**Hand-over after the visit: long-range survey octocopter**

The customer is a specialist drone maker who sells through dealers to pipeline, power-line and search teams. Battery aircraft bring these teams home after half an hour. They want a petrol-electric octocopter that stays up, and they expect to sell 100 a year.

What it has to do:
- Carry 10 kg of payload for one hour, and fly three hours with none.
- Weigh under 25 kg at take-off, payload and fuel included. That is the limit of the operators' licence class.
- If the engine stops in the air, have three minutes of power left to land, loaded.
- Take off from a round pad of 2.4 m, with the propellers inside its edge.
- Travel in a van bay 1.4 m long, 1.3 m wide and 0.75 m high. One person makes it ready without tools.
- Work outdoors from -10 to 45 °C, and in light rain.

What it has to fit:
- Their payloads clamp on two level 12 mm round rails, 134 mm apart. A payload can be 200 mm wide and hang 350 mm below the rails with the aircraft on the ground.
- Their 12 V, 2.4 GHz mesh radio has two SMA antennas, which must see the ground in flight.

Somebody standing beside it must be able to stop the engine with one press and keep the propellers dead. Dealers do the repairs: a damaged arm must come off without a soldering iron.

The dealer price will be about €30,000, so parts and labour should stay near €12,000. There is little money for tooling.

The maker has mills, lathes, a sheet laser and press brake, a router, printers, a welding bay and an assembly hall. Nearby suppliers do castings, extrusions, composites, plastic mouldings, gears, springs, circuit boards, heat treatment and anodising.

## Design

**What the hour in the air costs**

I set the design mass at 23 kg, 2 kg under the licence limit: 11.5 kg dry, 10 kg of payload and 1.5 kg of petrol for the hour. Eight propellers of 650 mm have 2.65 m² of disc. The ideal hover power is 226^1.5 / √(2 × 1.225 × 2.65) = 1.33 kW. With about 55 % left after propeller, overlap and motor losses, the bus must give 2.4 kW.

Each rotor then lifts 28 N at an estimated 2,800 rpm. At its top speed of 4,000 rpm it lifts 28.2 × (4,000/2,800)² = 58 N, and that sizes the arms. For the legs I take a landing on two feet at twice the weight, 226 N a leg.

**Eight discs on a 2.4 m pad**

A flat ring of eight such discs, with 30 mm between tips, needs 2.43 m. Coaxial pairs on four arms are compact, but they leave half the disc area. The ideal power then rises by up to 41 %, to about 3.4 kW on the bus.

I let neighbours overlap on two levels instead. Four Y arms each carry one upright and one inverted motor, and the kinds alternate all the way round, so the blade planes lie 115 mm apart at the axes. The propellers sweep a circle of 2.17 m. Each rotor leans 4° toward its partner, which adds to the yaw torque.

**Turning the propellers**

In hover a motor takes 300 W and returns about 255 W, so the torque is 255 / 293 rad/s = 0.87 N m. At 4,000 rpm it is about 1.8 N m. A 6808 outrunner of 110 rpm/V gives 1.2 N m rated and 2.4 N m peak, so it drives directly, with no reducer. Half the rotors push their bells on and half pull them off. The two 688 bearings therefore sit on either side of a land in the base, which holds the shaft both ways.

**Arms that fold down**

Arms that swing sideways would carry their branches into tanks and legs. These fold 80° down, and the leg passes between the two branches. With the blades folded too, the aircraft stands about 1.2 × 1.1 m on its own legs.

The hinge pin lies 24 mm below the arm's centre line, so lift presses the stop faces together. Two rotors at 58 N, 314 mm out, make 36 N m. Taken at the centre of the faces, that pulls 1.5 kN on the pin. The 6 mm hardened pin sees 27 MPa in double shear. A captive M6 thumb screw with a cone draws the faces shut and needs no tool; its head never seats, so it takes up wear.

The arms are stock carbon octagon tube, 20 × 30 × 1 mm. At the outer root block the bending is 116 N × 0.48 m = 56 N m, about 87 MPa. The octagon also fixes the rotor's lean without a jig.

**A body round the fuel**

Two tanks of 2 litres sit on either side of the centre, so burning fuel hardly moves the fore-and-aft balance. The left one empties first, a sideways shift that the rotors trim out. The engine hangs in the tail and the battery lies in the nose. The payload can slide along its rails for the rest.

Between the tanks the deck is only 110 mm wide. All four front rotors at full thrust bend this waist with up to 120 N m. Floor and deck lie 40 mm apart, and two milled spine walls join them. Carbon sheet would be lighter, but the cost aim decides against it: the floor is 3 mm phenolic laminate, and the narrow deck is 2 mm aluminium.

The rails are carbon tube. With 5 kg on each at 2 g, over 178 mm between hangers, the bending is 4.4 N m and the stress 50 MPa. Legs of 435 mm, splayed 19°, leave 405 mm under the rails. The antennas hang at the floor's edges, with 223 mm between their bases, and end 190 mm above the ground.

**Engine, generator and the way down**

A 38 cc two-stroke gives 2.85 kW at 11,000 rpm. The generator sits straight on its crankshaft and also starts it. Hover asks for about 2.6 kW at the shaft, or 2.3 N m, against 2.4 N m rated. A 13 g servo moves the throttle to hold the bus voltage.

A 12-cell battery of 200 Wh floats on the bus: 200 Wh / 2.4 kW is five minutes. The set hangs on four rubber isolators, and a fifth keeps the engine's shake off the silencer's weld. The fan shroud is printed nylon and stays behind the engine's backplate; the cowl round the hot cylinder is folded aluminium.

**What a hundred a year allows**

- Flat aluminium pieces are laser-cut and laminate is routed; inside corners keep a cutter's radius.
- Blocks, clamps and hinge halves are milled, and round pieces turned.
- Shroud, sink cowl and switch tower are printed in PA12, which needs no mould.
- The canopy is vacuum-formed ASA with 3° of draft, and the tanks are rotomoulded polyethylene with 14 mm corners.
- Only the blades earn an injection mould: 800 of each hand a year, in glass-filled nylon instead of laid-up carbon.
- The engine, the motors' stators and magnets, tubes, most electronics and fuel fittings are bought.

**Cables, hoses and rain**

Speed controllers lie in the branch tubes. Their cables run inside the arm, with waves in the root tube that the fold draws out. The plugs pass every bore, so an arm unplugs at the power board through a hatch in the deck. The hoses run over the tanks and through grommets. Compass and satellite receiver stand on a 140 mm mast, away from the bus currents.

The stop button stands out of the canopy on a sealed tower. It cuts ignition, injector and pump. A third contact makes the autopilot disarm the motors on the ground. Once the propellers turn, the button lies behind the discs, nearly 1 m in. A hand-held stop button with a mesh radio therefore comes in the box. Through autopilot and engine board it does all that the red one does, until it is twisted back, and on the ground a lost link does the same.

**Building and mending it**

Floor, spine walls, heat sink and power board come first, then the four roots, then the deck. The engine set is built aside and hung in. The arms are pinned on and plugged in while the hatch is open; tower, tanks, battery, canopy and propellers follow. To change an arm, the dealer takes off canopy and battery, unplugs it, loosens the lock screw, and takes out clip and pin.

**Check against the brief**

- 10 kg for an hour under 25 kg: missed. The pieces and cables add up to about 13.8 kg dry, not 11.5, so take-off is 13.8 + 10 + 1.5 = 25.3 kg. That hover needs 2.8 kW, more than the generator's 2.6. At 23 kg the payload is about 7.7 kg. The dry mass must fall by at least 1.2 kg, a stronger engine set included; whether the milled arm pieces, floor and deck can spare that, in carbon and at more cost, is still to be worked out. At 12.6 + 10 + 1.6 = 24.2 kg the hover takes 2.4 × (24.2/23)^1.5 = 2.6 kW, all that the generator gives.
- Three hours empty: to be tested. At 0.62 kg/kWh I expect 3.7 hours.
- Three minutes after engine failure: five calculated at 23 kg with a full battery, and 200 Wh / 2.8 kW = 4.3 at 25.3 kg; to be tested, at -10 °C too.
- Pad: met, 2.17 m on 2.4 m.
- Van bay: met, 1.2 × 1.1 × 0.64 m in 1.4 × 1.3 × 0.75 m, without tools.
- Payload room: met, 405 mm high for 350, and about 218 mm wide between the antennas' leads for 200.
- Rails and antennas: met, 12 mm at 134 mm, and two SMA antennas under the floor.
- -10 to 45 °C: missed with 10 kg aboard, otherwise to be tested. The rectifier may reach 99 °C on the hottest day. Thinner air then raises the 24.2 kg hover by 5 % to 2.7 kW, above the generator's 2.6, and weakens the engine too. Engine, generator and rectifier must give the bus 3 kW in that heat, a tenth more than the hover takes, and the loaded hour must be flown in it.
- Light rain: to be tested. The motors have open vents in bell and base.
- One-press stop: missed by the red button alone, which works only while the propellers stand still. With the hand-held one, which isn't in the model yet, it is to be tested, for its range and for a lost link.
- Arm change without soldering: met, with plugs at the power board and one clipped pin an arm.
- €12,000: not costed; parts and labour must be added up before release. Laminate and aluminium plates, moulded blades, stock tube and printed pieces serve it.

The weakest spot is the nylon blade, and a thrown one can injure. At full thrust a neck of 4.4 mm would bend at about 80 MPa before centrifugal relief. Lug, neck and the blade's inner third are therefore half as thick again, 6.6 mm at the neck, on taller pivots: 80 / 1.5² = 36 MPa there, and about 2.8 N m / 58 mm³ = 48 MPa farther out, where the blade is thin again. What moist nylon bears over its life at 45 °C must be worked out, and the blade still needs a spin test first.

**A kilo too heavy, and short of power in the heat**

The model that follows has neither the lighter frame nor the stronger engine set yet. Both hold up its release.

design.py (build123d, millimetres) builds the pieces and their assembly, and ends with product, the parts list, where each made piece names the folder of its shop programs. Its other words: bodies: what moves as one, the first standing still; joins: how the copies of a body hold; joints: a tree, each at 0 in the pose drawn; stops: copies that meet at the end of a range; loops: pins that close a linkage; springs: their two ends; cables: drawn only; order: each copy with the way it comes from, and how far; show: about six seconds of the product at work; yearly: how many are made in a year; spec: the ratings, loads, sizes and flows of such a product; drives: what moves each axis; tools: tool points with their payload; balances: it walks, flies, swims or balances. Part 1 of 5:

FILE: design.py
import math
from bisect import bisect
from functools import cache
from itertools import accumulate

from build123d import *


# ---- Layout. The nose points to -y. Heights count from the plane of the arms.
FRONT_FORK_X, REAR_FORK_X, FORK_Y = 231, 258, 324
BRANCH = 388  # fork to rotor axis
BRANCH_ANGLE = 45  # each way from the root tube
CANT = 4  # each rotor leans toward its partner, which adds to its yaw torque
BLADE_ANGLES = (108, 60, 300, 253, 294, 250, 124, 73)

# ---- Screws: clearance holes, and heads as diameter, height and key
CLEAR, CLOSE = {2: 2.4, 3: 3.4, 4: 4.5, 5: 5.5}, {4: 4.2}
PITCH = {2: 0.4, 3: 0.5, 4: 0.7, 5: 0.8, 6: 1, 10: 1}
HEADS = {
    "ISO7380": {3: (5.7, 1.65, 2), 4: (7.6, 2.2, 2.5), 5: (9.5, 2.75, 3)},
    "ISO4762": {2: (3.8, 2, 1.5), 3: (5.5, 3, 2.5), 4: (7, 4, 3), 5: (8.5, 5, 4)},
    "ISO10642": {3: (6.72, 1.86, 2), 4: (8.96, 2.48, 2.5)},
}
SQUEEZE = 0.03  # rubber grips by this share of its diameter
LEAD_IN, THREAD_DEEP, PILLAR_THREAD = 0.4, 7, {3: 8, 4: 10}  # blind threads

# ---- Arm tubes: the stock 20 x 30 octagon of woven carbon fibre
TUBE_W, TUBE_H, TUBE_CORNER, TUBE_R, TUBE_WALL = 20, 30, 4.5, 2.5, 1
BOND, SLIP = 0.1, 0.05  # glue line on a tube, and play where screws clamp it, each side
TUBE_START, TUBE_SHORT = 35, 25  # a branch tube begins so far from the fork, and ends so far before the rotor axis
ROOT_FROM = 74.5  # a root tube's outer end, inboard of the fork
ROOT_BLOCKS_AT, LEG_CLAMPS_AT = (206, 264), (78, 118)
WIRE_WAY, PLUG_WAY_DEEP = (15, 25), 2  # slot through the spigots
SLEEVE_WALLS = {"hub": 1.2, "plug": 0.7, "bracket": 1}  # rubber sleeves where cables pass through metal

# ---- Fork
FORK_PLATE_T, COLLAR_W, COLLAR_L, PLUG_L, PLUG_BORE = 2.5, 24, 12, 36, 14  # an XT30 plug passes the bore
COLLAR_SCREWS, HUB_SCREWS, HUB_SCREWS_AT = 7, 4.5, (21, 27.5)
TENON_L, TENON_W, TENON_H, TENON_PLAY = 14, 3, 2, 0.05  # hub and plugs stand in slots of the plates, which aim the branches and take their shear

# ---- Arm hinge: the pin lies below the stop faces, so that lift presses them together
HINGE_AT, HINGE_D, HINGE_ROOM = 40, 34, 28
HUB_ROUND, HUB_L, HUB_BORE, FLUTES_FROM = 17, 34, 18, 4
SPIGOT_L, SLEEVE_DEEP, HUB_DEEP, LIP = 46, 29, 13, 0.8  # the lips that the cables bend over are chamfered
PIN_D, PIN_DROP, KNUCKLE_R, KNUCKLE_W, CHEEK_IN, CHEEK_OUT = 6, 24, 6, 16, 9.05, 13.5
PIN_HEAD, CLIP_GROOVE, E_CLIP = (10, 2), (5, 0.8), (11, 0.7)
BUSH_D, BUSH_L, BUSH_FLANGE = 8, 8, 12  # flanged composite bush 6 x 8 x 8
LOCK_AT, LOCK_RISE, LUG_D, LUG_W, BACK_LUG_W = -7, 24, 12, 14, 4
TONGUE_AT, TONGUE_W, TONGUE_PLAY = 2.5, 5, 0.05  # the tongue lies between two lugs, which take the arm's twist
LOCK_D, LOCK_HEAD, LOCK_THREAD, LOCK_WAIST, LOCK_TURNS = 6, (12, 6), 5, 4.6, 4.5
LOCK_TAPER, LOCK_CONE, LOCK_REACH, LOCK_TAKE_UP, LOCK_SEAT_D = 10, 4.7, 3.8, 1.2, 4.8  # the cone's half angle, its root, how far it enters the tongue and how much further it can
LOCK_SPRING, LOCK_COILS, LOCK_SPARE, LOCK_FREE = (7.6, 0.7), 4, 6, 13  # the spring under the head: its size and wire, its coils, its fitted and its free length
KEEPER, KEEPER_DROP = (2, 10), 3.4  # a spring pin beside the screw's waist
FOLD, FOLD_STOP = 80, 13  # until the folded arms' motors nearly meet; the stop reaches so far along the hub

# ---- Tube clamps, whose screws take 0.5 N m, and legs
CLAMP_T, CLAMP_W, CROWN, CLAMP_GAP, EAR_H, EAR_AT, EAR_W = 7, 26, 21, 0.5, 4, 17, 40
CROWN_SCREWS, CHEEK_SCREW_DROP = 7, 18
LEG_AT, LEG_DROP, LEG_SPLAY = 95, 27.5, 19
LEG_D, LEG_WALL, LEG_L = 18, 1.5, 435  # four alike, so that it stands level
SOCKET_HEAD, SOCKET_D, SOCKET_L, SOCKET_SCREWS, SOCKET_THREAD, SOCKET_SEAT = (27, 9), 22, 26, 9.5, 7.5, 6
PINCH_OUT, PINCH_DROP, PINCH_W, PINCH_SLIT, SLIT_L, SOCKET_DRAIN = 13.5, 21.5, 13, 3, 14, 12
CHEEK_T = 2
FOOT_D, FOOT_NECK, FOOT_L, FOOT_SOLE = 29, 22, 27, 6

MOUNT_COLLAR, MOUNT_END, MOUNT_W, MOUNT_LOW = -35, -22, 26.6, -18.5
MOUNT_FLANGE, MOUNT_RIB, MOUNT_NOSE, LEAD_HOLE, LEAD_RISE = (30, 3), 13, 8, 10, 5
MOUNT_SCREWS_AT, MOUNT_SIDE_SCREWS, MOUNT_LOW_SCREWS = -30, 6.5, 3.3
LINER_PAD, LINER_TOP, LINER_FLANGE, LINER_RELIEF = 4, 10, 1, 2.2  # the threaded liner in the tube's end
MOUNT_SEAT = LINER_FLANGE - TUBE_SHORT
MOUNT_CLAMP_AT, MOTOR_PLATE_T, MOTOR_PLATE_R, MOTOR_PLATE_HOLE = -52.5, 3, 26, 12
PHASE_D, TIE_AT, TIE, TIE_TONGUE = 2.7, 43, (2.5, 1), (9, 48)  # three leads of 16 AWG, tied on a tongue of the plate outside the bell
ESC_SIZE, ESC_AT, ESC_PAD = (52, 11, 20), -74, (44, 16)
ESC_SOCKETS, BULLET = (6, 0, -6), (3.5, 6)

# ---- Motor, from the top of its plate: a 68 x 8 outrunner with 36 slots and 42 magnets
MOTOR_D, MOTOR_BOLTS = 76, 10.6  # four M3 on a 30 circle
BASE_D, BASE_T, BASE_H, STATOR_SEAT, STATOR_SHOULDER = 50, 3.5, 16, 42, 7.5
BASE_FLOOR, BASE_VENTS_AT, BASE_VENT_D = 6, 15, 7
STATOR_D, STACK, SLOTS, MAGNETS, AIR_GAP = 67.6, 8, 36, 42, 0.4
LEAD_BLOCK = (26, 32, 10)  # where the leads leave the winding: from and to what radius, and how wide
BEARING = (8, 16, 5)  # 688
BEARING_LOW, BEARING_HIGH = 0.5, 11
BELL_BORE, BELL_RIM, BELL_ROOF, BELL_TOP, BELL_HUB, BELL_HUB_D = 73.2, 5.5, 19.5, 21.5, 27, 30
BELL_VENTS, HUB_BOLTS = 6, 11.5  # four M3 on a 23 circle
SHAFT_HEAD, SHAFT_THREAD, SHAFT_SHORT, JOURNAL_PLAY = (12, 2), 9.5, 0.3, 0.01  # the journal is g6, and slides through the bearings
RING_SHOULDER, SPACER_BORE, SPACER_COLLAR = 10.4, 8.2, (13.4, 2.5)  # what bears on the inner rings, and the spacer between them

# ---- Propeller: 26 x 11 in, folding
PIVOT_AT, PIVOT_D, CARRIER_T, CAP_T, HUB_END_R, HUB_MID_R = 28, 8, 3, 2, 10, 15
LUG_T, LUG_R, WAVE_GAP = 6.75, 12, 0.6
# Blade sections: radius, leading edge, trailing edge, height of the leading edge, pitch in degrees, thickness, and thickness at the edges
BLADE_ROWS = [
    (33, 10.8, -10.8, 0, 0, 6.45, 6.15), (41, 11.4, -11.6, 0.1, 0.5, 6.6, 6), (52, 11.6, -16, 2.2, 13, 6.75, 4.2), (66, 12.4, -27, 4.5, 21, 6.6, 2.1), (84, 14.5, -39, 5.5, 21, 6.15, 1.2),
    (105, 16, -44, 6, 19, 5.7, 1), (135, 16, -41, 6, 16, 3.4, 0.7), (170, 15.5, -33.5, 5.5, 13.5, 3, 0.7), (210, 14.5, -26, 5, 11.5, 2.6, 0.7), (250, 13.5, -21.5, 4.5, 10, 2.2, 0.7),
    (285, 12.5, -18.5, 4, 9, 1.9, 0.7), (305, 12, -17, 3.6, 8.5, 1.8, 0.7),
]
WINGLET_ROWS = [BLADE_ROWS[-1], (312, 10.5, -16.5, 2, 8, 1.7, 0.7), (318, 4, -17, -2.5, 7, 1.7, 0.7), (325, -9, -19, -10, 6, 1.5, 0.7)]
BLADE_CAMBER = 0.035
BLADE_STOW = 85
BLADE_FOLD = {-1: (-108, 88), 1: (-96, 101)}  # until a blade meets the hub

FLOOR_T, DECK_T, WALL_T, BAY = 3, 2, 2, 20  # the plates lie BAY below and above the arms
FLOOR_OUTLINE = [(64, -242), (133, -140), (133, 279), (88, 279), (88, 175), (75, 164)]
LOOM_NOTCH, HATCH = (34, 149), (82, 103)  # in the deck: for the engine's loom and the fuel lines, and over the power board
DECK_OUTLINE = [(65, -229), (96, -197), (128, -140), (128, -119), (55, -119), (55, 119), (133, 119), (133, 244), (112, 256), (112, 282), (88, 282), (88, 175), (75, 164), (LOOM_NOTCH[0], 164), LOOM_NOTCH]
WINDOW, WINDOW_AT = (39, 78), (92, 55.5)
OPENING, OPENING_Y = (32, 38), -42
PAYLOAD_HOLES = [(40, -155), (51, -155), (27, -73), (34, -48), (50, -113), (128, -113), (108, -165), (115, 150), (40, -110), (96, 118)]
STANDOFFS = [(51, -198), (122, -129), (45, 155)]
STANDOFF_D, POST_D, SUNK_D = 6, 8, 6.8
BLOCK_W, BLOCK_T, BLOCK_BOLTS, BLOCK_THREAD, BLOCK_LIP = 36, 8, 14.5, 8.5, 2.5
ROOT_TO = ROOT_BLOCKS_AT[1] + BLOCK_T / 2
TAB_L, TAB_LEAD = 14, 0.8
SPINE_X, SPINE_T, SPINE_WEB, SPINE_CHORD, SPINE_POST = 46, 6, 1.2, 3.5, 8
CLIP_Y, STRAP_Y = -7, 29
CLIP_T, CLIP_W, CLIP_EYE = 2, 8, (7, -3.3)  # a P-clip's tab, and the middle of its eye
SPINE_SCREWS = (-98, -72, -42, CLIP_Y, STRAP_Y, 55, 81)
NOSE_WALL_Y, NOSE_WALL_L, NOSE_TABS = -224, 116, (-30, 30)
BULKHEAD_AT, BULKHEAD_L, BULKHEAD_TABS = (91, -123), 52, (0,)
RAIL_X, RAIL_DROP, RAIL_D, RAIL_WALL, RAIL_FROM, RAIL_TO = 67, 43, 12, 1, -244, 82
HANGERS_AT, HANGER_POST, HANGER_L, HANGER_D, HANGER_SCREWS = (-214, 8), (15, 20), 44, 15, (5, 15)
RAIL_PLUG_HEAD = 3
ANTENNA_X, ANTENNA_POST, ANTENNA_BASE, ANTENNA_STEPS = 124, (10, 62), (12, 8), (19, 79, 179)  # the steps count from the post's end
COAX_AT, SMA, SMA_PITCH, SMA_L = 9, 6.35, 0.706, 6  # the SMA connector's thread, 1/4-36 UNS
GRILLE, GRILLE_PITCH = (5, 2.5, 18), 4.5  # slots under the ignition module: how many, how wide, how long

# ---- Canopy, inside face. Rows: y, half width, height of the shoulders, half width and depth of the channel between them
CANOPY_WALL, CANOPY_BASE, CANOPY_FULL, CANOPY_DRAFT = 1.5, -40, 10, 3
CANOPY_ROWS = [
    (-250, 46, -26, 15, 0), (-248, 52, -10, 17, 0), (-244.5, 60, 14, 21, 0), (-239, 69, 38, 27, 3), (-230, 80, 60, 34, 6), (-216, 93, 80, 43, 8), (-196, 110, 96, 50, 9),
    (-170, 132, 107, 53, 9), (-145, 142, 112, 53, 9), (-115, 145, 115, 53, 9), (-70, 146, 117, 53, 9), (-20, 146, 118, 53, 9), (30, 146, 117, 53, 8), (80, 145, 114, 51, 8),
    (120, 142, 108, 47, 7), (148, 136, 98, 44, 5), (168, 127, 81, 40, 3), (180, 118, 54, 36, 1), (184, 114, 30, 34, 0), (187, 110, 4, 32, 0), (190, 107, -26, 30, 0),
]
CANOPY_RIM, CANOPY_NOTCH, CANOPY_SILL, CANOPY_TAIL, CANOPY_ARCH, CANOPY_ARCH_Y = -13, (-211, -178), 18, 29, 72, 123
FRONT_KNOB, REAR_KNOB = (86, -221, 22), (139, 140, 37)
CANOPY_LUG_W, CANOPY_LUG_L, CANOPY_LUG_SCREW, CANOPY_LUG_FOOT, KNOB_THREAD, KNOB_HOLE = 8, 19, 15, 4, 5, 4
CANOPY_LEDGE, CANOPY_FOOT_AT, CANOPY_FOOT = 2.5, 177, (10, 3)  # it stands on the rear lugs' ledges, and on a rubber foot on each front root tube
CANOPY_WINDOW = (70, 36, 7)  # round the head of the switch tower

# ---- Tanks, 2 litres each
TANK_X, TANK_SIZE, TANK_R, TANK_WALL = 111, (108, 234, 88), 14, 2
NECK_D, NECK_H, NECK_BORE, NECK_PITCH, NECK_THREAD = 32, 13, 24, 2, 9  # two spin-welded necks M32 x 2
PICKUP_Y, FILLER_Y = -70, 0  # the pickup hangs in the nose, where the fuel runs in forward flight
NECK_HOLE, NECK_FLANGE = 28, (38, 2)
CAP_D, CAP_TOP, CAP_SEAL, SEAL_SQUEEZE = 38, 3, 1.5, 0.25
CAP_BARBS, PROBE_AT, CLUNK, CLUNK_RISE = (14, 5, 6.5), -8, (12, 14), 2
FEED_D, FEED_BORE, FEED_BEND, BARB_L, BARB_BORE, FEED_CLIP = 5, 3, 13, 9, 2.2, 4  # the fuel hose and its bends, its barbs and the width of its clips
HOSE_WAYS, GROMMET = [(-85, -136), (105, 134)], (12, 8, 14, 2)  # where the vent and the feed pass through deck and floor; hole, bore, flange and its thickness
VENT_OUT = 6  # the vent hose ends in the open, so far under the floor
STRAP_W, STRAP_T, STRAP_LOW_X = 18, 1, 122
TANK_PAD, TANK_PADS_X, TANK_PADS_Y = (58, 8, 1), 102, (-99, -11, 11, 99)  # rubber strips between tank and floor
TANK_GAP, TRIM_LIP, TRIM_T, END_TRIM = 2, 2.5, 1, (84, 124)  # rubber channels on the deck's edges fill the gap round each tank
SIDE_TRIM_L = TANK_SIZE[1] - 2 * TANK_R

# ---- Generator set, from the crank's centre above the cylinder: 38 cc, 40 bore, 30 stroke
ENGINE_AT = (13, 240, -8)
BORE, THROW, ROD, CRANK_D, CRANK_TAPER, CRANK_THREAD, PIN_BORE = 40, 15, 52, 12, 1 / 5, 12, 9
CASE_R, CASE_LEFT, CASE_RIGHT, CASE_FOOT, CASE_BOLTS = 30, -27, 26.5, 45, (14, 18)
FIN_SIZE, FIN_T, FIN_PITCH, FINS, FIN_TOP, HEAD_AT = (68, 66), 1.2, 4, 13, -42, -92
HEAD_FINS, HEAD_FIN_L, HEAD_FIN_END, PLUG_ROOM, PROBE_ROOM = 15, 58, -101, 22, 12  # they lie along the air's way; socket spanners pass them and the cowl
BACKPLATE_T, FAN_R, FAN_FROM, FAN_TO, FAN_VANES = 2.5, 42, 33, 56, 14
SHROUD_R, SHROUD_TO, SHROUD_WALL, SHROUD_MOUTH = 48, 63, 1.6, -33
SHROUD_EAR_AT, SHROUD_EARS, SHROUD_EAR_T, SHROUD_THREAD = 53, (30, 150, 210, 330), 4, 4.5
DUCT_T, DUCT_BEND, DUCT_RELIEF, DUCT_W, DUCT_TOP, DUCT_END, DUCT_LEE = 0.8, 1, 1.5, 69, -34, -102, -37  # the cylinder's cowl, inside
DUCT_KNEE, DUCT_SLANT = -66, 25  # below the knee its right wall leans in, and turns the air toward the head
DUCT_FRONT, DUCT_REAR, DUCT_BAFFLE = (32, -93), (10, -72), (6, -72)  # front and rear wall are tall from that x on, and else end at that z; the lee baffle's edge and top
DUCT_SCREWS_Z, DUCT_SIDE_SCREWS, DUCT_END_SCREWS, DUCT_BOSS = -39, 25, 37, (8, 6)  # two go into the shroud at that y, and two into the case at that x
DUCT_HEAD_SCREWS = (-22, 24)  # two more hold its lee end on bosses of the head
COIL_AT, COIL_EARS, COIL_SIZE = (33, 0), 17, (26, 13)
DRUM_D, DRUM_BORE, DRUM_FROM, DRUM_TO, DRUM_END, DRUM_HUB = 92, 89, -84, -51, 3, (20, 10)
DRUM_DRAW, DRUM_WASHER = 1.5, (16, 8.4, 1.6)  # the hub overhangs the taper, so that the nut can draw it up
GENERATOR_D, GENERATOR_STACK, GENERATOR_SEAT, GENERATOR_AT, GENERATOR_BOLTS = 80, 20, 42, -54, 14.5
GENERATOR_SLOTS, GENERATOR_MAGNETS, PILOT_D = 24, 28, 20
DRUM_VENTS, DRUM_VENTS_AT, DRUM_VENT_D = 6, 28, 18
KEY, KEY_AT, KEY_FLOOR, KEYWAY = (3, 8), -86, 3.8, 7  # DIN 6885 A 3 x 3 x 8; the two floors count from the axis
CRADLE_T, ISOLATOR, ISOLATORS_AT = 4, 15, (100, 32)
INTAKE_AT, INTAKE_TILT, THROTTLE_L, THROTTLE_D, THROTTLE_BORE, SPINDLE_AT, THROTTLE = (-14, 36, -48), 20, 66, 24, 14, 27, 80
SERVO_AT, SERVO_EARS = 28.3, (-8.6, 19.2)  # the servo's ears, from the throttle's bore and its spindle
INTAKE_BOLTS, INTAKE_CLOCK = 17, 135
SENSOR_AT, TRIGGER = (-36, -12), (5, 3)
HEAD_PROBE_AT, AIR_PROBE_AT, PROBE_THREAD = -19, (-14, 0, 46), 5  # thermistors in the cylinder head and in the intake
PORT_AT, PORT_YAW, PORT_BOLTS, FLANGE_T = (5, -31, -52), 18, 17, 4
GASKET_T, GASKET_SQUEEZE = 0.8, 0.11
HEADER_D, HEADER_WALL, HEADER_OUT, HEADER_R, HEADER_TURN, HEADER_BACK, HEADER_ROLL = 22, 1, 66, 33, 170, 40, -53
COUPLER_D, COUPLER_L, CONE_STUB, CONE_L, CONE_GAP, HOSE_SQUEEZE = 31, 24, 14, 58, 2, 0.6
COUPLER_CLIPS = [(-9, 270), (7, 320)]  # along the coupler, and where the ears point
CAN_D, CAN_WALL, NECK_L, ELBOW_L, CAN_L, MITRE, CAN_ROLL, STAY_AT = 40, 1, 30, 30, 112, 17, -31, 68
CONE_WALL, NOZZLE, STAY_THREAD = 1.25, (13.5, 11, 22), 12
PUMP_AT, PUMP_D, PUMP_H, PUMP_SCREWS, PUMP_OUTLET = (110, 240), 48, 35, 14, 4
INJECTOR_INLET, PUMP_INLET, UNION_L = (9, 24, 19), (0, -25, -7), 6

# ---- Rectifier and its cooling: both it and the fan sit on the sink, whose fins hang through the floor; a cowl turns the air aft between them
SINK_Y, SINK_FINS, SINK_PITCH, FINS_Y = 60, (9, 1.2, 18), 4.6, (0, 77)
SINK_W, SINK_BASE, SINK_ENDS, SINK_BOLTS, SINK_SPOKE, SINK_PLAY = 60, 4, (-3, 81), (23.5, 16), 6, 1
RECTIFIER_SIZE, FOIL_T = (60, 42, 17), 0.2
COOLER_Y, COOLER_SIZE, COOLER_T, COOLER_BOLTS, COOLER_BORE, COOLER_HUB, COOLER_BLADES = 17, 40, 20, (16, 16), 37.4, 21, 7
COWL_W, COWL_WALL, COWL_ENDS, COWL_R, COWL_EARS, COWL_EAR = 43, 1.5, (-5, 40), 4, 25, (9, 6)
INSERT_D, INSERT_L = 4, 5.7  # heat-set inserts M3 in the printed pieces

# ---- Electrics
BOARD_T, BOARD_R, SPACER_H, TERMINAL_H = 1.6, 3, 8, 10
POWER_BOARD, POWER_BOARD_Y, POWER_HOLES = (80, 100), -55, (35, 45)
ENGINE_BOARD, ENGINE_BOARD_Y, ENGINE_HOLES = (92, 60), 116, (33, 25)
ESC_X, ESC_ROW, ESC_PITCH = 33.5, -33, 13.5
ESC_PLUGS = [(side * ESC_X, ESC_ROW + row * ESC_PITCH) for side, row in ((-1, 0), (-1, 1), (1, 1), (1, 0), (1, 3), (1, 2), (-1, 2), (-1, 3))]
ESC_SIGNALS = [(x, y + ESC_PITCH / 2) for x, y in ESC_PLUGS]
TERMINALS = {"battery": (-7.25, -21.75), "rectifier": (7.25, 21.75)}  # plus and minus, in one row
TERMINALS_Y = 30.5
POWER_PLUGS = {"radio": (22, -43), "pilot 1": (23, -26.3), "pilot 2": (23, -12.8), "fan": (-33.5, 37), "engine": (-33.5, 27), "shunt": (-26.6, 17.5), "stop": (-19, 43.5), "pulses": (21, 17.5)}
ENGINE_PLUGS = {
    "supply": (-21.5, 24), "rectifier": (-9, 24), "ignition": (2, 24), "injector": (13, 24), "pump": (23, 24), "head": (-22, 15), "air": (-12, 15), "sensor": (-1, 15), "servo": (11, 15),
    "left level": (-41, 8), "right level": (41, 8), "battery": (-41, -9), "current": (41, -9), "pilot": (-19, -25),
}
IGNITION_Y, IGNITION_SIZE, IGNITION_BOLTS = 113, (40, 44, 18), (14, 13)
RADIO_Y, RADIO_SIZE, RADIO_BOLTS = -186, (50, 58, 16), (19, 23)
BATTERY_Y, BATTERY_SIZE, BATTERY_STRAP_Y, BATTERY_PAD_Y, PAD_T = -137, (72, 138, 52), -124, -152, 6
BATTERY_HEAD, BATTERY_HEAD_Y, BATTERY_POLES, BATTERY_PAD_T = (36, 12, 11), -182, 7, 4
FUSE_Y, FUSE_SIZE, BATTERY_PLUG_Y, BATTERY_PLUG, PLUG_PAD = -153, (16, 36, 14), -98, (27, 30, 14), (33, 32, 2)
AUTOPILOT_Y, AUTOPILOT_SIZE, AUTOPILOT_SOCKETS = 40, (44, 86, 15), (11, (-35, -26, 26, 35))
GNSS_AT, GNSS_MAST, GNSS_SIZE = (-122, 215), 140, (56, 16)  # the compass stands high and outboard, 0.26 m or more from the bus, on a length of the arms' octagon, which keeps its heading
MAST_FLANGE, MAST_SPIGOT, MAST_SCREWS = (50, 3), 12, 21
SHUNT_AT, SHUNT_SIZE, SHUNT_BOLTS = (-60, -162), (34, 46, 20), (11, 16)

# ---- Switch tower, behind the battery's terminals. Its head stands out of the canopy's window, so that rain runs off it
TOWER_SCREWS, TOWER_FOOT, TOWER_WALL, TOWER_PANEL, TOWER_POST, TOWER_GUSSET = SPINE_SCREWS[2:4], 6, 2, 3, 8, 26
TOWER_Y, TOWER_SIZE, TOWER_ARCH, TOWER_SHOULDER, TOWER_TOP, TOWER_PLAY = 6, (80, 47), 98, 104.8, 114, 1
TOWER_SEAL, AMMETER_SIZE, HOSE_EYE, HOSE_EYE_D = (6, 6), (20, 20, 9), (34, 80), 6
STOP_X, STOP_D, STOP_COLLAR, STOP_HEAD, STOP_RISE, STOP_TRAVEL, STOP_NECK, STOP_DEEP = -17, 16, (20, 5), (30, 14), 27, 4, 9.5, 28
STOP_PANEL, STOP_NUT_H, STOP_TABS = 2, 4, 6.7  # the panel that its maker draws it for, its nut, and its terminals
LOOP_X, LOOP_SIZE, LOOP_FLANGE, LOOP_SCREWS, LOOP_POLES = 17, (24, 12, 28), (31, 3), 11, 7
PANEL_SEAL, PANEL_SEAL_SET = 1, 0.8  # the flat seals under button and socket: free, and as they sit

LOW = (Align.CENTER, Align.CENTER, Align.MIN)
HIGH = (Align.CENTER, Align.CENTER, Align.MAX)
FLOOR, DECK = -BAY - FLOOR_T, BAY + DECK_T  # the body's outer faces


# ================================================================ Places

ARM_HEIGHT = LEG_DROP + (SOCKET_SEAT + LEG_L + FOOT_SOLE) * math.cos(math.radians(LEG_SPLAY)) + (FOOT_D / 2 - 1) * math.sin(math.radians(LEG_SPLAY))
BODY = Pos(0, 0, ARM_HEIGHT)
CORNERS = [(-FRONT_FORK_X, -FORK_Y, -135), (FRONT_FORK_X, -FORK_Y, -45), (REAR_FORK_X, FORK_Y, 45), (-REAR_FORK_X, FORK_Y, 135)]
ARMS = [BODY * Pos(x, y) * Rot(0, 0, heading) for x, y, heading in CORNERS]  # at the fork, x outward
HINGES = [arm * Pos(-HINGE_AT, 0) for arm in ARMS]
SOCKETS = [arm * Pos(-LEG_AT, 0, -LEG_DROP) * Rot(0, -LEG_SPLAY, 0) for arm in ARMS]
HANDS = [-1, 1] * 4  # looking outward, the right branch is upright and turns clockwise; the left is inverted
BRANCHES = [ARMS[i // 2] * Rot(0, 0, BRANCH_ANGLE * hand) for i, hand in enumerate(HANDS)]
MOUNTS = [branch * Pos(BRANCH, 0) * Rot(CANT * hand + 90 * (1 + hand), 0, 0) for branch, hand in zip(BRANCHES, HANDS)]
MOTORS = [mount * Pos(0, 0, CROWN + MOTOR_PLATE_T) for mount in MOUNTS]
ROTORS = [motor * Rot(0, 0, -hand * angle) for motor, hand, angle in zip(MOTORS, HANDS, BLADE_ANGLES)]
PIVOTS = [rotor * Rot(0, 0, turn) * Pos(PIVOT_AT, 0, BELL_HUB + CARRIER_T) for rotor in ROTORS for turn in (0, 180)]
ENGINE = BODY * Pos(*ENGINE_AT)
INTAKE = Pos(*INTAKE_AT) * Rot(-90 - INTAKE_TILT, 0, 0)  # on the engine; z runs out against the air
PORT = Pos(*PORT_AT) * Rot(0, 0, PORT_YAW) * Rot(90, 0, 0)  # on the engine; z runs out with the gas
HEADER = ENGINE * PORT * Rot(0, 0, HEADER_ROLL - 90)  # it bends toward x
COUPLER = HEADER * Pos(HEADER_R, 0, HEADER_OUT) * Rot(0, HEADER_TURN, 0) * Pos(-HEADER_R, 0, HEADER_BACK)
CONE = COUPLER * Pos(0, 0, CONE_GAP)
NECK = CONE * Pos(0, 0, CONE_L) * Rot(0, 0, CAN_ROLL)
ELBOW = NECK * Pos(0, 0, NECK_L) * Rot(0, 2 * MITRE, 0)
CAN = ELBOW * Pos(0, 0, ELBOW_L) * Rot(0, 2 * MITRE, 0)
FLIP = Rot(180, 0, 0)


# ================================================================ Shared features

def corners(x, y, z=0):
    return [(a * x, b * y, z) for a in (-1, 1) for b in (-1, 1)]


def paired(points):
    """Points of the right half, each with its twin on the left."""
    return [(side * p[0], *p[1:]) for p in points for side in (-1, 1)]


def facing(at, way):
    """A place at a point, with z along a way."""
    return Plane(at, z_dir=way).location


def ahead(place, by):
    """A point on a place's z."""
    return (place * Pos(0, 0, by)).position


def rod(at, way, d, length, mode=Mode.ADD):
    with Locations(facing(at, way)):
        Cylinder(d / 2, length, align=LOW, mode=mode)


def bore(at, way, d, depth):
    rod(at, way, d, depth, Mode.SUBTRACT)


def tap(at, way, d, depth):
    """A blind thread, with its core hole three pitches deeper."""
    bore(at, way, d, depth)
    bore(at, way, d - PITCH[d], depth + 3 * PITCH[d])


def block(x, y, z, mode=Mode.ADD):
    """A box between two values on each axis."""
    with Locations((min(x), min(y), min(z))):
        Box(*(abs(b - a) for a, b in (x, y, z)), align=Align.MIN, mode=mode)


def outline(points, radius=0):
    """A polygon whose corners are rounded by radius, or by a point's own third value."""
    with BuildSketch() as sketch:
        with BuildLine():
            Polyline(*[p[:2] for p in points], close=True)
        make_face()
        for p in points:
            if r := p[2] if len(p) > 2 else radius:
                fillet(sketch.vertices().sort_by_distance((*p[:2], 0))[0], r)
    return sketch.sketch


def whole(half):
    """An outline from its right half."""
    return half + [(-p[0], *p[1:]) for p in half[::-1]]


def spin(profile, mode=Mode.ADD):
    """Revolves a profile of (diameter, z) about z."""
    revolve(Plane.XZ * outline([(d / 2, z) for d, z in profile]), Axis.Z, mode=mode)


def octagon(grow=0, roll=0):
    w, h, c = TUBE_W / 2 + grow, TUBE_H / 2 + grow, TUBE_CORNER + grow * (2 - math.sqrt(2))
    return Rot(0, 0, roll) * outline(whole([(w - c, -h), (w, c - h), (w, h - c), (w - c, h)]), TUBE_R + grow)


def across(x, sketch, length, mode=Mode.ADD):
    """Extrudes a sketch in y and z along x."""
    extrude(Plane.YZ.offset(x) * sketch, length, dir=(1, 0, 0), mode=mode)


def sideways(y, sketch, width, mode=Mode.ADD):
    """Extrudes a sketch in x and z along y."""
    extrude(Plane.XZ.offset(-y) * sketch, width, dir=(0, 1, 0), mode=mode)


def upward(z, sketch, height, mode=Mode.ADD):
    extrude(Plane.XY.offset(z) * sketch, height, dir=(0, 0, 1), mode=mode)


def slot(length, width, turn=0):
    with BuildSketch() as sketch:
        SlotOverall(length, width, rotation=turn)
    return sketch.sketch


def pad(x, y, radius):
    with BuildSketch() as sketch:
        RectangleRounded(x, y, radius)
    return sketch.sketch


def arch(width, low, centre):
    """A lug that stands on low and is round about centre."""
    with BuildSketch() as sketch:
        with Locations((0, centre)):
            Circle(width / 2)
            Rectangle(width, centre - low, align=(Align.CENTER, Align.MAX))
    return sketch.sketch


@cache
def make_ring(outside, inside, height):
    with BuildPart() as ring:
        Cylinder(outside / 2, height, align=LOW)
        Cylinder(inside / 2, height, align=LOW, mode=Mode.SUBTRACT)
    return ring.part


# ================================================================ Standard parts

@cache
def make_screw(standard, d, length):
    head, high, key = HEADS[standard][d]
    tip = [(d, 0.12 * d - length), (0.76 * d, -length), (0, -length)]
    with BuildPart() as screw:
        if standard == "ISO10642":
            spin([(0, 0), (head, 0), (d, -high), *tip])
        elif standard == "ISO4762":
            spin([(0, high), (0.9 * head, high), (head, 0.9 * high), (head, 0), (d, 0), *tip])
        else:
            spin([(0, high), (0.45 * head, high), (0.8 * head, 0.6 * high), (head, 0.15 * high), (head, 0), (d, 0), *tip])
        with BuildSketch(Plane.XY.offset(0 if standard == "ISO10642" else high)):
            RegularPolygon(key / 2, 6, major_radius=False)
        extrude(amount=-0.55 * high, mode=Mode.SUBTRACT)
    return screw.part


@cache
def make_nut(d, flats, body, high):
    """What stands above its body is the nylon insert."""
    with BuildPart() as nut:
        with BuildSketch():
            RegularPolygon(flats / 2, 6, major_radius=False)
        extrude(amount=body)
        Cylinder(0.45 * flats, high, align=LOW)
        Hole(d / 2)
    return nut.part


@cache
def make_e_clip():
    """DIN 6799"""
    (outside, t), groove = E_CLIP, CLIP_GROOVE[0]
    with BuildPart() as clip:
        add(make_ring(outside, groove, t))
        block((0, outside), (-0.42 * groove, 0.42 * groove), (0, t), Mode.SUBTRACT)
    return clip.part


@cache
def make_keeper_pin():
    """ISO 8752"""
    d, length = KEEPER
    with BuildPart() as pin:
        spin([(0.6 * d, 0), (0.8 * d, 0), (d, 0.45), (d, length - 0.45), (0.8 * d, length), (0.6 * d, length)])
        block((0, d), (-0.06 * d, 0.06 * d), (0, length), Mode.SUBTRACT)
    return pin.part


@cache
def make_hinge_bush():
    with BuildPart() as bush:
        spin([(PIN_D, 1), (BUSH_FLANGE, 1), (BUSH_FLANGE, 0), (BUSH_D, 0), (BUSH_D, 1.5 - BUSH_L), (BUSH_D - 0.6, 1 - BUSH_L), (PIN_D, 1 - BUSH_L)])
    return bush.part


@cache
def make_grommet(panel):
    """The panel lies from z = 0 up."""
    hole, inside, flange, t = GROMMET
    with BuildPart() as grommet:
        spin([(inside, -t), (flange - 1, -t), (flange, -t / 2), (flange, 0), (hole, 0), (hole, panel), (flange, panel), (flange, panel + t / 2), (flange - 1, panel + t), (inside, panel + t)])
    return grommet.part


def make_cable_sleeve(where, hole, length):
    return make_ring(hole * (1 + SQUEEZE), hole - 2 * SLEEVE_WALLS[where], length)


# ================================================================ Root tube, hinge and fork

@cache
def make_root_tube():
    with BuildPart() as tube:
        across(-ROOT_TO, octagon(), ROOT_TO - ROOT_FROM)
        across(-ROOT_TO, octagon(-TUBE_WALL), ROOT_TO - ROOT_FROM, Mode.SUBTRACT)
    return tube.part


def half_ring(points, thickness):
    """Half of a clamp round the octagon, from the right half of its outside."""
    with BuildPart() as half:
        across(-thickness / 2, outline(whole(points)), thickness)
        across(-thickness / 2, octagon(), thickness, Mode.SUBTRACT)
    return half.part


BLOCK_HOLES = [((0, y, side * BAY), (0, 0, -side)) for y, side, _ in corners(BLOCK_BOLTS, 1)]


@cache
def make_root_block(lip=0):
    """It is bonded on a root tube, and screwed to floor and deck. The inner one has a lip that the tube ends on, with a chamfered mouth for the cables."""
    with BuildPart() as ring:
        across(BLOCK_T / 2, pad(BLOCK_W, 2 * BAY, 1), -BLOCK_T - lip)
        across(BLOCK_T / 2, octagon(BOND), -BLOCK_T, Mode.SUBTRACT)
        if lip:
            across(-BLOCK_T / 2, octagon(-TUBE_WALL), -lip, Mode.SUBTRACT)
            chamfer(ring.faces().sort_by(Axis.X)[0].inner_wires()[0].edges(), LIP)
        chamfer(ring.faces().sort_by(Axis.X)[-1].inner_wires()[0].edges(), LEAD_IN)
        for at, way in BLOCK_HOLES:
            tap(at, way, 3, BLOCK_THREAD)
    return ring.part


def tube_clamp():
    """One ear is tapped and one is plain, so that two like halves make a clamp."""
    with BuildPart() as half:
        add(half_ring([(EAR_W / 2, CLAMP_GAP / 2), (EAR_W / 2, EAR_H), (CLAMP_W / 2, EAR_H, 1.5), (CLAMP_W / 2, CROWN, 1)], CLAMP_T))
        bore((0, EAR_AT, EAR_H), (0, 0, -1), CLEAR[3], EAR_H)
        bore((0, -EAR_AT, EAR_H), (0, 0, -1), 3, EAR_H)
    return half.part


@cache
def make_leg_clamp():
    with BuildPart() as half:
        add(tube_clamp())
        for side in (-1, 1):
            tap((0, side * CLAMP_W / 2, CHEEK_SCREW_DROP), (0, -side, 0), 3, THREAD_DEEP)
    return half.part


@cache
def make_mount_clamp():
    with BuildPart() as half:
        add(tube_clamp())
        for side in (-1, 1):
            bore((0, side * CROWN_SCREWS, CROWN), (0, 0, -1), 3, CROWN)
    return half.part


def spigot(start, length, roll=0):
    """An octagon that is bonded into a tube, with a lead-in at its tip."""
    with BuildPart() as plug:
        across(start, octagon(-TUBE_WALL - BOND, roll), length)
        chamfer(plug.faces().sort_by(Axis.X)[-1 if length > 0 else 0].edges(), LEAD_IN)
    return plug.part


SLEEVE_L = ROOT_FROM - HINGE_AT
HUB_SCREW_HOLES = [(x, y) for x in HUB_SCREWS_AT for y in (-HUB_SCREWS, HUB_SCREWS)]


TONGUE_BACK = TONGUE_AT + TONGUE_W
LUG_FACE = TONGUE_AT - TONGUE_PLAY - LUG_W
LOCK_SLOPE = math.tan(math.radians(LOCK_TAPER))
# The seat is drilled at the cone's slant and off its axis, so that only its inboard wall lies on the cone.
SEAT_WAY = Vector(LOCK_SLOPE, 1, 0).normalized()
SEAT_AT = Vector(LOCK_AT - LOCK_CONE / 2 + LOCK_TAKE_UP * LOCK_SLOPE + LOCK_SEAT_D / 2 / SEAT_WAY.Y, TONGUE_AT, LOCK_RISE)
# The thread's rear edge meets the keeper when the cone has left the tongue.
KEEPER_Y = TONGUE_AT - LOCK_TAKE_UP - LOCK_THREAD - LOCK_TURNS * PITCH[LOCK_D] - math.sqrt((KEEPER[0] / 2) ** 2 - (KEEPER_DROP - LOCK_D / 2) ** 2)
KEEPER_AT = Vector(LOCK_AT + LUG_D / 2, KEEPER_Y, LOCK_RISE - KEEPER_DROP)


def cable_room(way, depth):
    """From the stop face along x, with its lip chamfered."""
    with BuildPart(mode=Mode.PRIVATE) as room:
        spin([(0, 0), (HINGE_ROOM + 2 * LIP, 0), (HINGE_ROOM, LIP), (HINGE_ROOM, depth), (0, depth)])
    return Rot(0, 90 * way, 0) * room.part


def tenon():
    """It stands across x, on z = 0."""
    return slot(TENON_L - TENON_PLAY, TENON_W - TENON_PLAY, 90)


@cache
def make_hinge_sleeve():
    """The fixed half. The nose of its knuckle stops the arm when it is folded."""
    r, drop = KNUCKLE_R, -PIN_DROP
    nose = [tuple(Vector(x, 0, PIN_DROP - HINGE_D / 2).rotate(Axis.Y, FOLD) + Vector(0, 0, drop))[::2] for x in (1.5, FOLD_STOP)]
    knuckle = [(-r, -14), (0, -14), (0, drop + r), (2.5, drop + r, 2), (r, drop + 3, 2), nose[0], (*nose[1], 0.5), (-r, drop - 4, 5)]
    with BuildPart() as sleeve:
        rod((0, 0, 0), (-1, 0, 0), HINGE_D, SLEEVE_L)
        add(spigot(-SLEEVE_L, -SPIGOT_L))
        for y, wide in ((LUG_FACE, LUG_W), (TONGUE_BACK + TONGUE_PLAY, BACK_LUG_W)):
            sideways(y, Pos(LOCK_AT, 0) * arch(LUG_D, 11, LOCK_RISE), wide)
        sideways(-KNUCKLE_W / 2, outline(knuckle), KNUCKLE_W)
        add(cable_room(-1, SLEEVE_DEEP), mode=Mode.SUBTRACT)
        across(0, slot(*WIRE_WAY[::-1], 90), -SLEEVE_L - SPIGOT_L, Mode.SUBTRACT)
        for z in (-3.5, 3.5):  # vents
            sideways(-HINGE_D / 2, Pos(-17, z) * slot(16, 3), HINGE_D, Mode.SUBTRACT)
        bore((0, -KNUCKLE_W / 2, drop), (0, 1, 0), BUSH_D, KNUCKLE_W)
        bore((LOCK_AT, LUG_FACE, LOCK_RISE), (0, 1, 0), LOCK_D, LUG_W)
        bore(KEEPER_AT, (-1, 0, 0), KEEPER[0], LUG_D)
    return sleeve.part


@cache
def make_fork_hub():
    """The half that folds, between the fork plates. Its tongue reaches between the sleeve's lugs, and the flat between its cheeks falls on the sleeve's nose."""
    r, drop, radius = KNUCKLE_R, -PIN_DROP, HINGE_D / 2
    low, top, tip = LOCK_RISE - LUG_D / 2, LOCK_RISE + LUG_D / 2, LOCK_AT - LUG_D / 2
    knuckle = [(HUB_ROUND, -radius), (0, -radius), (0, drop + r), (-r, drop + r, 3.9), (-r, drop - r, 4), (r, drop - r, 5)]
    tongue = [(HUB_ROUND, 12), (HUB_ROUND, low + 3), (4, top, 6), (tip, top, 5.5), (tip, low, 5.5), (0, low), (0, 12)]
    with BuildSketch() as root:
        Circle(radius)
        add(outline([(TONGUE_AT, 0), (TONGUE_BACK, 0), (TONGUE_BACK, low + 3), (TONGUE_AT, low + 3)]))
        fillet(root.vertices().filter_by_position(Axis.Y, 10, radius), 2.6)
    with BuildPart() as hub:
        rod((0, 0, 0), (1, 0, 0), HINGE_D, HUB_L)
        across(0, root.sketch, HUB_ROUND)
        sideways(TONGUE_AT, outline(tongue), TONGUE_W)
        block((0, HUB_ROUND), (-CHEEK_OUT, CHEEK_OUT), (-radius, -9))
        for side in (-1, 1):
            sideways(side * CHEEK_IN, outline(knuckle), side * (CHEEK_OUT - CHEEK_IN))
            block((HUB_ROUND, HUB_L), (-12, 12), (side * TUBE_H / 2, side * 20), Mode.SUBTRACT)
            upward(side * TUBE_H / 2, Pos(HUB_L - TENON_W / 2, 0) * tenon(), side * TENON_H)
            for x, y in HUB_SCREW_HOLES:
                bore((x, y, side * TUBE_H / 2), (0, 0, -side), 3, 12)
            for turn in (-24, 0, 24):  # flutes for the hand
                bore(Vector(FLUTES_FROM, side * 18.5, 0).rotate(Axis.X, turn), (1, 0, 0), 6, HUB_L)
        add(cable_room(1, HUB_DEEP), mode=Mode.SUBTRACT)
        bore((0, 0, 0), (1, 0, 0), HUB_BORE, HUB_L)
        bore((0, -CHEEK_OUT, drop), (0, 1, 0), PIN_D, 2 * CHEEK_OUT)
        bore(SEAT_AT - SEAT_WAY, SEAT_WAY, LOCK_SEAT_D, TONGUE_W + 2)
    return hub.part


PIN_GROOVE = 2 * CHEEK_OUT + 0.15
LOCK_L = LOCK_SPARE + TONGUE_AT - LUG_FACE + LOCK_REACH
LOCK_ROOT = LOCK_REACH + LOCK_TAKE_UP - LOCK_L  # where the thread ends and the cone begins


@cache
def make_hinge_pin(stock=0):
    """Hardened, and ground on its shank."""
    d, g, (head, high), (groove, wide) = PIN_D - 0.03 + 2 * stock, PIN_GROOVE, PIN_HEAD, CLIP_GROOVE
    with BuildPart() as pin:
        spin([(0, high), (head - 1, high), (head, high - 0.5), (head, 0), (d, 0), (d, -g), (groove, -g), (groove, -g - wide), (d, -g - wide), (d, -g - 2), (d - 1, -g - 2.5), (0, -g - 2.5)])
    return pin.part


@cache
def make_lock_screw():
    """A knurled head, a waist for the keeper, a thread, and a cone that draws the stop faces together. The head never seats."""
    (d, high), root, back = LOCK_HEAD, LOCK_ROOT, LOCK_ROOT + LOCK_THREAD
    tip = LOCK_CONE - 2 * LOCK_SLOPE * (LOCK_REACH + LOCK_TAKE_UP - LEAD_IN)
    with BuildPart() as screw:
        spin([(0, high), (d - 1, high), (d, high - 0.5), (d, 0.5), (d - 1, 0), (LOCK_WAIST, 0), (LOCK_WAIST, back), (LOCK_D, back), (LOCK_D, root + (LOCK_D - LOCK_CONE) / 2), (LOCK_CONE, root),
              (tip, LEAD_IN - LOCK_L), (tip - 2 * LEAD_IN, -LOCK_L), (0, -LOCK_L)])
    return screw.part


def make_lock_spring():
    outside, wire = LOCK_SPRING
    return make_ring(outside, outside - 2 * wire, LOCK_SPARE)


def on_branch(hand, x, y, z=0):
    """A point of one branch, in the arm's frame."""
    return Vector(x, y, z).rotate(Axis.Z, BRANCH_ANGLE * hand)

FORK_HOLES = [on_branch(hand, TUBE_START - COLLAR_L / 2, y) for hand in (-1, 1) for y in (-COLLAR_SCREWS, COLLAR_SCREWS)]
FORK_HOLES += [Vector(x - HINGE_AT, y) for x, y in HUB_SCREW_HOLES]


FORK_SLOTS = [Rot(0, 0, BRANCH_ANGLE * hand) * Pos(TUBE_START - COLLAR_L + TENON_W / 2, 0) for hand in (-1, 1)] + [Pos(HUB_L - HINGE_AT - TENON_W / 2, 0)]


@cache
def make_fork_plate(slots=True):
    w, root, end = COLLAR_W / 2, HUB_ROUND - HINGE_AT + 0.3, TUBE_START - 0.3
    left = [(*tuple(on_branch(1, end, -w))[:2], 1.5), (*tuple(on_branch(1, end, w))[:2], 1.5), (w * (1 - math.sqrt(2)), w, 6), (root, w - 2, 1.5)]
    with BuildPart() as plate:
        upward(0, outline([(w * math.sqrt(2), 0, 4), *left, *[(x, -y, r) for x, y, r in left[::-1]]]), FORK_PLATE_T)
        with Locations(FORK_HOLES):
            Hole(CLEAR[3] / 2)
        for place in FORK_SLOTS if slots else []:
            upward(0, place * slot(TENON_L, TENON_W, 90), FORK_PLATE_T, Mode.SUBTRACT)
    return plate.part


@cache
def make_branch_plug(hand):
    """Its spigot is rolled by the rotor's cant."""
    with BuildPart() as plug:
        across(0, pad(COLLAR_W, TUBE_H, 1.5), -COLLAR_L)
        for side in (-1, 1):
            upward(side * TUBE_H / 2, Pos(TENON_W / 2 - COLLAR_L, 0) * tenon(), side * TENON_H)
        add(spigot(0, PLUG_L, CANT * hand))
        across(-PLUG_WAY_DEEP, slot(*WIRE_WAY[::-1], 90 + CANT * hand), PLUG_L + PLUG_WAY_DEEP, Mode.SUBTRACT)
        bore((0, 0, 0), (-1, 0, 0), PLUG_BORE, COLLAR_L)
        for _, y, z in [(0, y, z) for y in (-COLLAR_SCREWS, COLLAR_SCREWS) for z in (-1, 1)]:
            tap((-COLLAR_L / 2, y, z * TUBE_H / 2), (0, 0, -z), 3, THREAD_DEEP)
    return plug.part


# ================================================================ Legs

SOCKET_HOLES = [tuple((Pos(-LEG_AT, 0, -LEG_DROP) * Rot(0, -LEG_SPLAY, 0) * Pos(x, 0)).position)[::2] for x in (-SOCKET_SCREWS, SOCKET_SCREWS)]
CHEEK_HOLES = [(-at, -CHEEK_SCREW_DROP) for at in LEG_CLAMPS_AT]


@cache
def make_leg_cheek():
    near, far = (-at for at in LEG_CLAMPS_AT)
    with BuildPart() as cheek:
        upward(0, outline([(near + 5, -13.5), (near - 1, -7), (far - 5, -7), (far - 5, -22), (far + 11, -37), (near - 5, -29), (near + 5, -21)], 3), CHEEK_T)
        with Locations(CHEEK_HOLES):
            Hole(CLEAR[3] / 2)
        with Locations(SOCKET_HOLES):  # the screws bear on these in a hard landing
            Hole(CLOSE[4] / 2)
        for k in range(4):
            upward(0, Pos(near - 13.5 - 5 * k, -15.5 - k / 2) * slot(10 + k, 2.5, 90), CHEEK_T, Mode.SUBTRACT)
    return cheek.part


@cache
def make_leg_socket():
    length, high = SOCKET_HEAD
    back, w = -PINCH_OUT - 4, PINCH_W / 2
    head = [(length / 2, CLAMP_W / 2, 2), (-length / 2, CLAMP_W / 2, 2), (back, w + 1, 2)]
    with BuildPart() as socket:
        upward(-high / 2, outline(head + [(x, -y, r) for x, y, r in head[::-1]]), high)
        with BuildSketch() as barrel:
            Circle(SOCKET_D / 2)
            add(outline([(0, w), (back, w, 2), (back, -w, 2), (0, -w)]))
            fillet(barrel.vertices().filter_by_position(Axis.X, -SOCKET_D / 2, -1), 2.1)
        extrude(amount=-SOCKET_L)
        bore((0, 0, -SOCKET_SEAT), (0, 0, -1), LEG_D, SOCKET_L)
        bore((0, 0, high / 2), (0, 0, -1), SOCKET_DRAIN, SOCKET_L)
        block((-20, 0), (-PINCH_SLIT / 2, PINCH_SLIT / 2), (-SOCKET_L, SLIT_L - SOCKET_L), Mode.SUBTRACT)
        bore((-PINCH_OUT, 0, -PINCH_DROP), (0, 1, 0), CLEAR[3], PINCH_W)
        bore((-PINCH_OUT, 0, -PINCH_DROP), (0, -1, 0), 3, PINCH_W)
        for x, side, _ in corners(SOCKET_SCREWS, 1):
            tap((x, side * CLAMP_W / 2, 0), (0, -side, 0), 4, SOCKET_THREAD)
    return socket.part


def make_leg():
    return make_ring(LEG_D, LEG_D - 2 * LEG_WALL, LEG_L)


@cache
def make_foot():
    grip = LEG_D * (1 - SQUEEZE)
    with BuildPart() as foot:
        spin([(0, 0), (grip, 0), (grip, FOOT_L - FOOT_SOLE), (FOOT_NECK, FOOT_L - FOOT_SOLE), (FOOT_NECK + 1, 12), (FOOT_D, 1 - FOOT_SOLE / 2), (FOOT_D - 2, -FOOT_SOLE), (0, -FOOT_SOLE)])
        with Locations((0, 0, -FOOT_SOLE)):
            add([make_ring(22, 18, 1), make_ring(12, 8, 1)], mode=Mode.SUBTRACT)  # tread
    return foot.part


# ================================================================ Branch and motor mount

ESC_Y = TUBE_W / 2 - TUBE_WALL - ESC_SIZE[1] / 2  # it lies against the tube's inner wall
MOUNT_SCREW_SEATS = [((MOUNT_SCREWS_AT, side * MOUNT_W / 2, z), (0, side, 0)) for side in (-1, 1) for z in (-MOUNT_SIDE_SCREWS, MOUNT_SIDE_SCREWS)]
MOUNT_SCREW_SEATS += [((MOUNT_SCREWS_AT, y, MOUNT_LOW), (0, 0, -1)) for y in (-MOUNT_LOW_SCREWS, MOUNT_LOW_SCREWS)]


@cache
def make_branch_tube():
    with BuildPart() as tube:
        across(-TUBE_SHORT, octagon(), TUBE_START + TUBE_SHORT - BRANCH)
        across(-TUBE_SHORT, octagon(-TUBE_WALL), TUBE_START + TUBE_SHORT - BRANCH, Mode.SUBTRACT)
        for at, way in MOUNT_SCREW_SEATS:
            bore(at, -Vector(way), CLEAR[3], 6)
    return tube.part


@cache
def make_tube_liner():
    """Three tapped pads, joined by thin corners: the screws draw each pad against the tube's wall, and the wall against the bracket. It is open on top for the motor's leads, and its flange lies on the tube's end."""
    inset = TUBE_WALL + SLIP
    y, z = TUBE_W / 2 - inset - LINER_PAD, inset + LINER_PAD - TUBE_H / 2
    with BuildPart() as liner:
        across(-TUBE_SHORT, octagon(-inset), MOUNT_COLLAR + TUBE_SHORT)
        chamfer(liner.faces().sort_by(Axis.X)[0].edges(), LEAD_IN)
        across(-TUBE_SHORT, octagon(-2 * BOND), LINER_FLANGE)
        across(MOUNT_COLLAR, outline(whole([(y, z), (y, LINER_TOP), (TUBE_W, LINER_TOP), (TUBE_W, TUBE_H)])), MOUNT_SEAT - MOUNT_COLLAR, Mode.SUBTRACT)
        for side in (-1, 1):
            across(MOUNT_COLLAR, Pos(side * y, z) * slot(LINER_RELIEF + 1.2, LINER_RELIEF, -side * 45), MOUNT_SEAT - MOUNT_COLLAR, Mode.SUBTRACT)
        for at, way in MOUNT_SCREW_SEATS:
            bore(at, -Vector(way), 3, 10)
    return liner.part


@cache
def make_motor_bracket():
    """A collar that six screws clamp on the tube's end, a flange under the motor, and a windowed rib between them that guides the motor's lead."""
    (wide, t), under = MOUNT_FLANGE, CROWN - MOUNT_FLANGE[1]
    rib = [(MOUNT_NOSE, MOUNT_RIB / 2), (MOUNT_END, MOUNT_RIB / 2, 4.1), (MOUNT_END, MOUNT_W / 2), (MOUNT_COLLAR, MOUNT_W / 2)]
    with BuildPart() as bracket:
        upward(MOUNT_LOW, outline(rib + [(x, -y, *r) for x, y, *r in rib[::-1]]), CROWN - MOUNT_LOW)
        sideways(-wide / 2, outline([(MOUNT_END, MOUNT_LOW), (-4, -2, 2.5), (1, -5, 2), (MOUNT_NOSE, -5, 3), (MOUNT_NOSE, 0), (MOUNT_NOSE + 2, 0), (MOUNT_NOSE + 2, MOUNT_LOW)]), wide, Mode.SUBTRACT)
        across(MOUNT_COLLAR, outline(whole([(MOUNT_W / 2, MOUNT_LOW, 2.5), (MOUNT_W / 2, CROWN)])), 50, Mode.INTERSECT)
        upward(under, outline([(MOUNT_END, -MOUNT_W / 2), (-15, -wide / 2), (wide / 2, -wide / 2, 4), (wide / 2, wide / 2, 4), (-15, wide / 2), (MOUNT_END, MOUNT_W / 2)]), t)
        sideways(-wide / 2, outline([(MOUNT_END + 3, 14.5), (MOUNT_END + 3, -10.5), (-4, 3), (-4, 14.5)], 2.6), wide, Mode.SUBTRACT)
        across(MOUNT_COLLAR, octagon(SLIP), MOUNT_SEAT - MOUNT_COLLAR, Mode.SUBTRACT)
        bore((MOUNT_COLLAR, 0, LEAD_RISE), (1, 0, 0), LEAD_HOLE, 50)
        for at, way in MOUNT_SCREW_SEATS:
            bore(at, -Vector(way), CLEAR[3], 6)
        for at in corners(MOTOR_BOLTS, MOTOR_BOLTS, CROWN):
            bore(at, (0, 0, -1), CLEAR[3], t)
    return bracket.part


@cache
def make_motor_plate():
    """The end of its tongue is widened, so that the cable tie stays on."""
    w, end = TIE_TONGUE[0] / 2, TIE_TONGUE[1]
    tongue = [(0, w), (TIE_AT + TIE[0] / 2 + 1, w, 2.1), (end - 1, w + 1.5), (end, w + 1.5)]
    with BuildPart() as plate:
        with BuildSketch() as sketch:
            Circle(MOTOR_PLATE_R)
            add(outline([(-12, -23), (-34, -CLAMP_W / 2, 10), (MOUNT_CLAMP_AT - 5, -CLAMP_W / 2, 3), (MOUNT_CLAMP_AT - 5, CLAMP_W / 2, 3), (-34, CLAMP_W / 2, 10), (-12, 23)]))
            add(outline(tongue + [(x, -y, *r) for x, y, *r in tongue[::-1]]))
            fillet(sketch.vertices().filter_by_position(Axis.X, MOTOR_PLATE_R - 2, MOTOR_PLATE_R), 3)
            Circle(MOTOR_PLATE_HOLE / 2, mode=Mode.SUBTRACT)
            with Locations(corners(MOTOR_BOLTS, MOTOR_BOLTS), (MOUNT_CLAMP_AT, -CROWN_SCREWS), (MOUNT_CLAMP_AT, CROWN_SCREWS)):
                Circle(CLEAR[3] / 2, mode=Mode.SUBTRACT)
        extrude(amount=MOTOR_PLATE_T)
    return plate.part


@cache
def make_lead_tie():
    """Round the motor plate's tongue and the three leads on it, with its head below."""
    (wide, t), w = TIE, TIE_TONGUE[0] / 2
    with BuildPart() as tie:
        across(-wide / 2, outline(whole([(w + t, -MOTOR_PLATE_T - t, 0.9), (w + t, PHASE_D + t, 1 + t)])), wide)
        across(-wide / 2, outline(whole([(w, -MOTOR_PLATE_T), (w, PHASE_D, 1)])), wide, Mode.SUBTRACT)
        block((-2.3, 2.3), (-2.3, 2.3), (-MOTOR_PLATE_T - 0.5, -MOTOR_PLATE_T - 4))
    return tie.part


@cache
def make_speed_controller():
    """It has an XT30 and a signal socket inboard, and three bullet sockets outboard. It is plugged outside the tube, and slides in at the motor's end with its leads on."""
    length, thick, high = ESC_SIZE
    with BuildPart() as case:
        across(-length / 2, Pos(ESC_Y, 0) * pad(thick, high, 1.5), length)
        for z in ESC_SOCKETS:
            bore((length / 2, ESC_Y, z), (-1, 0, 0), *BULLET)
    return case.part


@cache
def make_controller_pad():
    """Foam of 10, drawn as it sits, squeezed between controller and tube."""
    (length, high), wall = ESC_PAD, TUBE_W / 2 - TUBE_WALL
    with BuildPart() as foam:
        block((-length / 2, length / 2), (-wall - 0.2, wall - ESC_SIZE[1]), (-high / 2, high / 2))
    return foam.part


# ================================================================ Motor

@cache
def make_motor_base():
    """The land between the two bearing seats holds the shaft both ways."""
    seat, low, high, c = BEARING[1] - 0.01, BEARING_LOW + BEARING[2], BEARING_HIGH, LEAD_IN
    with BuildPart() as base:
        spin([(seat + 2 * c, 0), (BASE_D - 2 * c, 0), (BASE_D, c), (BASE_D, BASE_T), (45, BASE_T), (45, STATOR_SHOULDER), (STATOR_SEAT - 0.04, STATOR_SHOULDER), (STATOR_SEAT - 0.04, BASE_H - c),
              (STATOR_SEAT - 0.04 - 2 * c, BASE_H), (seat + 2 * c, BASE_H), (seat, BASE_H - c), (seat, high), (BEARING[1] - 2, high), (BEARING[1] - 2, low), (seat, low), (seat, c)])
        add(Pos(0, 0, BASE_FLOOR) * make_ring(STATOR_SEAT - 4, BEARING[1] + 5, BASE_H), mode=Mode.SUBTRACT)
        for at in corners(MOTOR_BOLTS, MOTOR_BOLTS):
            bore(at, (0, 0, 1), 3, BASE_FLOOR)
        with PolarLocations(BASE_VENTS_AT, 4):
            Hole(BASE_VENT_D / 2)
    return base.part


def wound_stator(outside, seat, stack, slots, coil):
    """Laminations from z = 0 up, with a coil of that width and overhang round each tooth."""
    wide, over = coil
    yoke, shoe = seat / 2 + 3, outside / 2 - 1.2
    with BuildPart() as winding:
        across(yoke, outline(whole([(wide / 4, -over), (wide / 2, -over / 2), (wide / 2, stack + over / 2), (wide / 4, stack + over)])), shoe - yoke)
    with BuildPart() as stator:
        add(make_ring(2 * yoke + 1, seat, stack))
        with BuildSketch():
            Circle(outside / 2)
            Circle(shoe - 0.4, mode=Mode.SUBTRACT)
            with PolarLocations(shoe, slots, 180 / slots):
                Rectangle(4, 1.2, mode=Mode.SUBTRACT)
        extrude(amount=stack)
        with PolarLocations(0, slots):
            add(winding.part)
    return stator.part
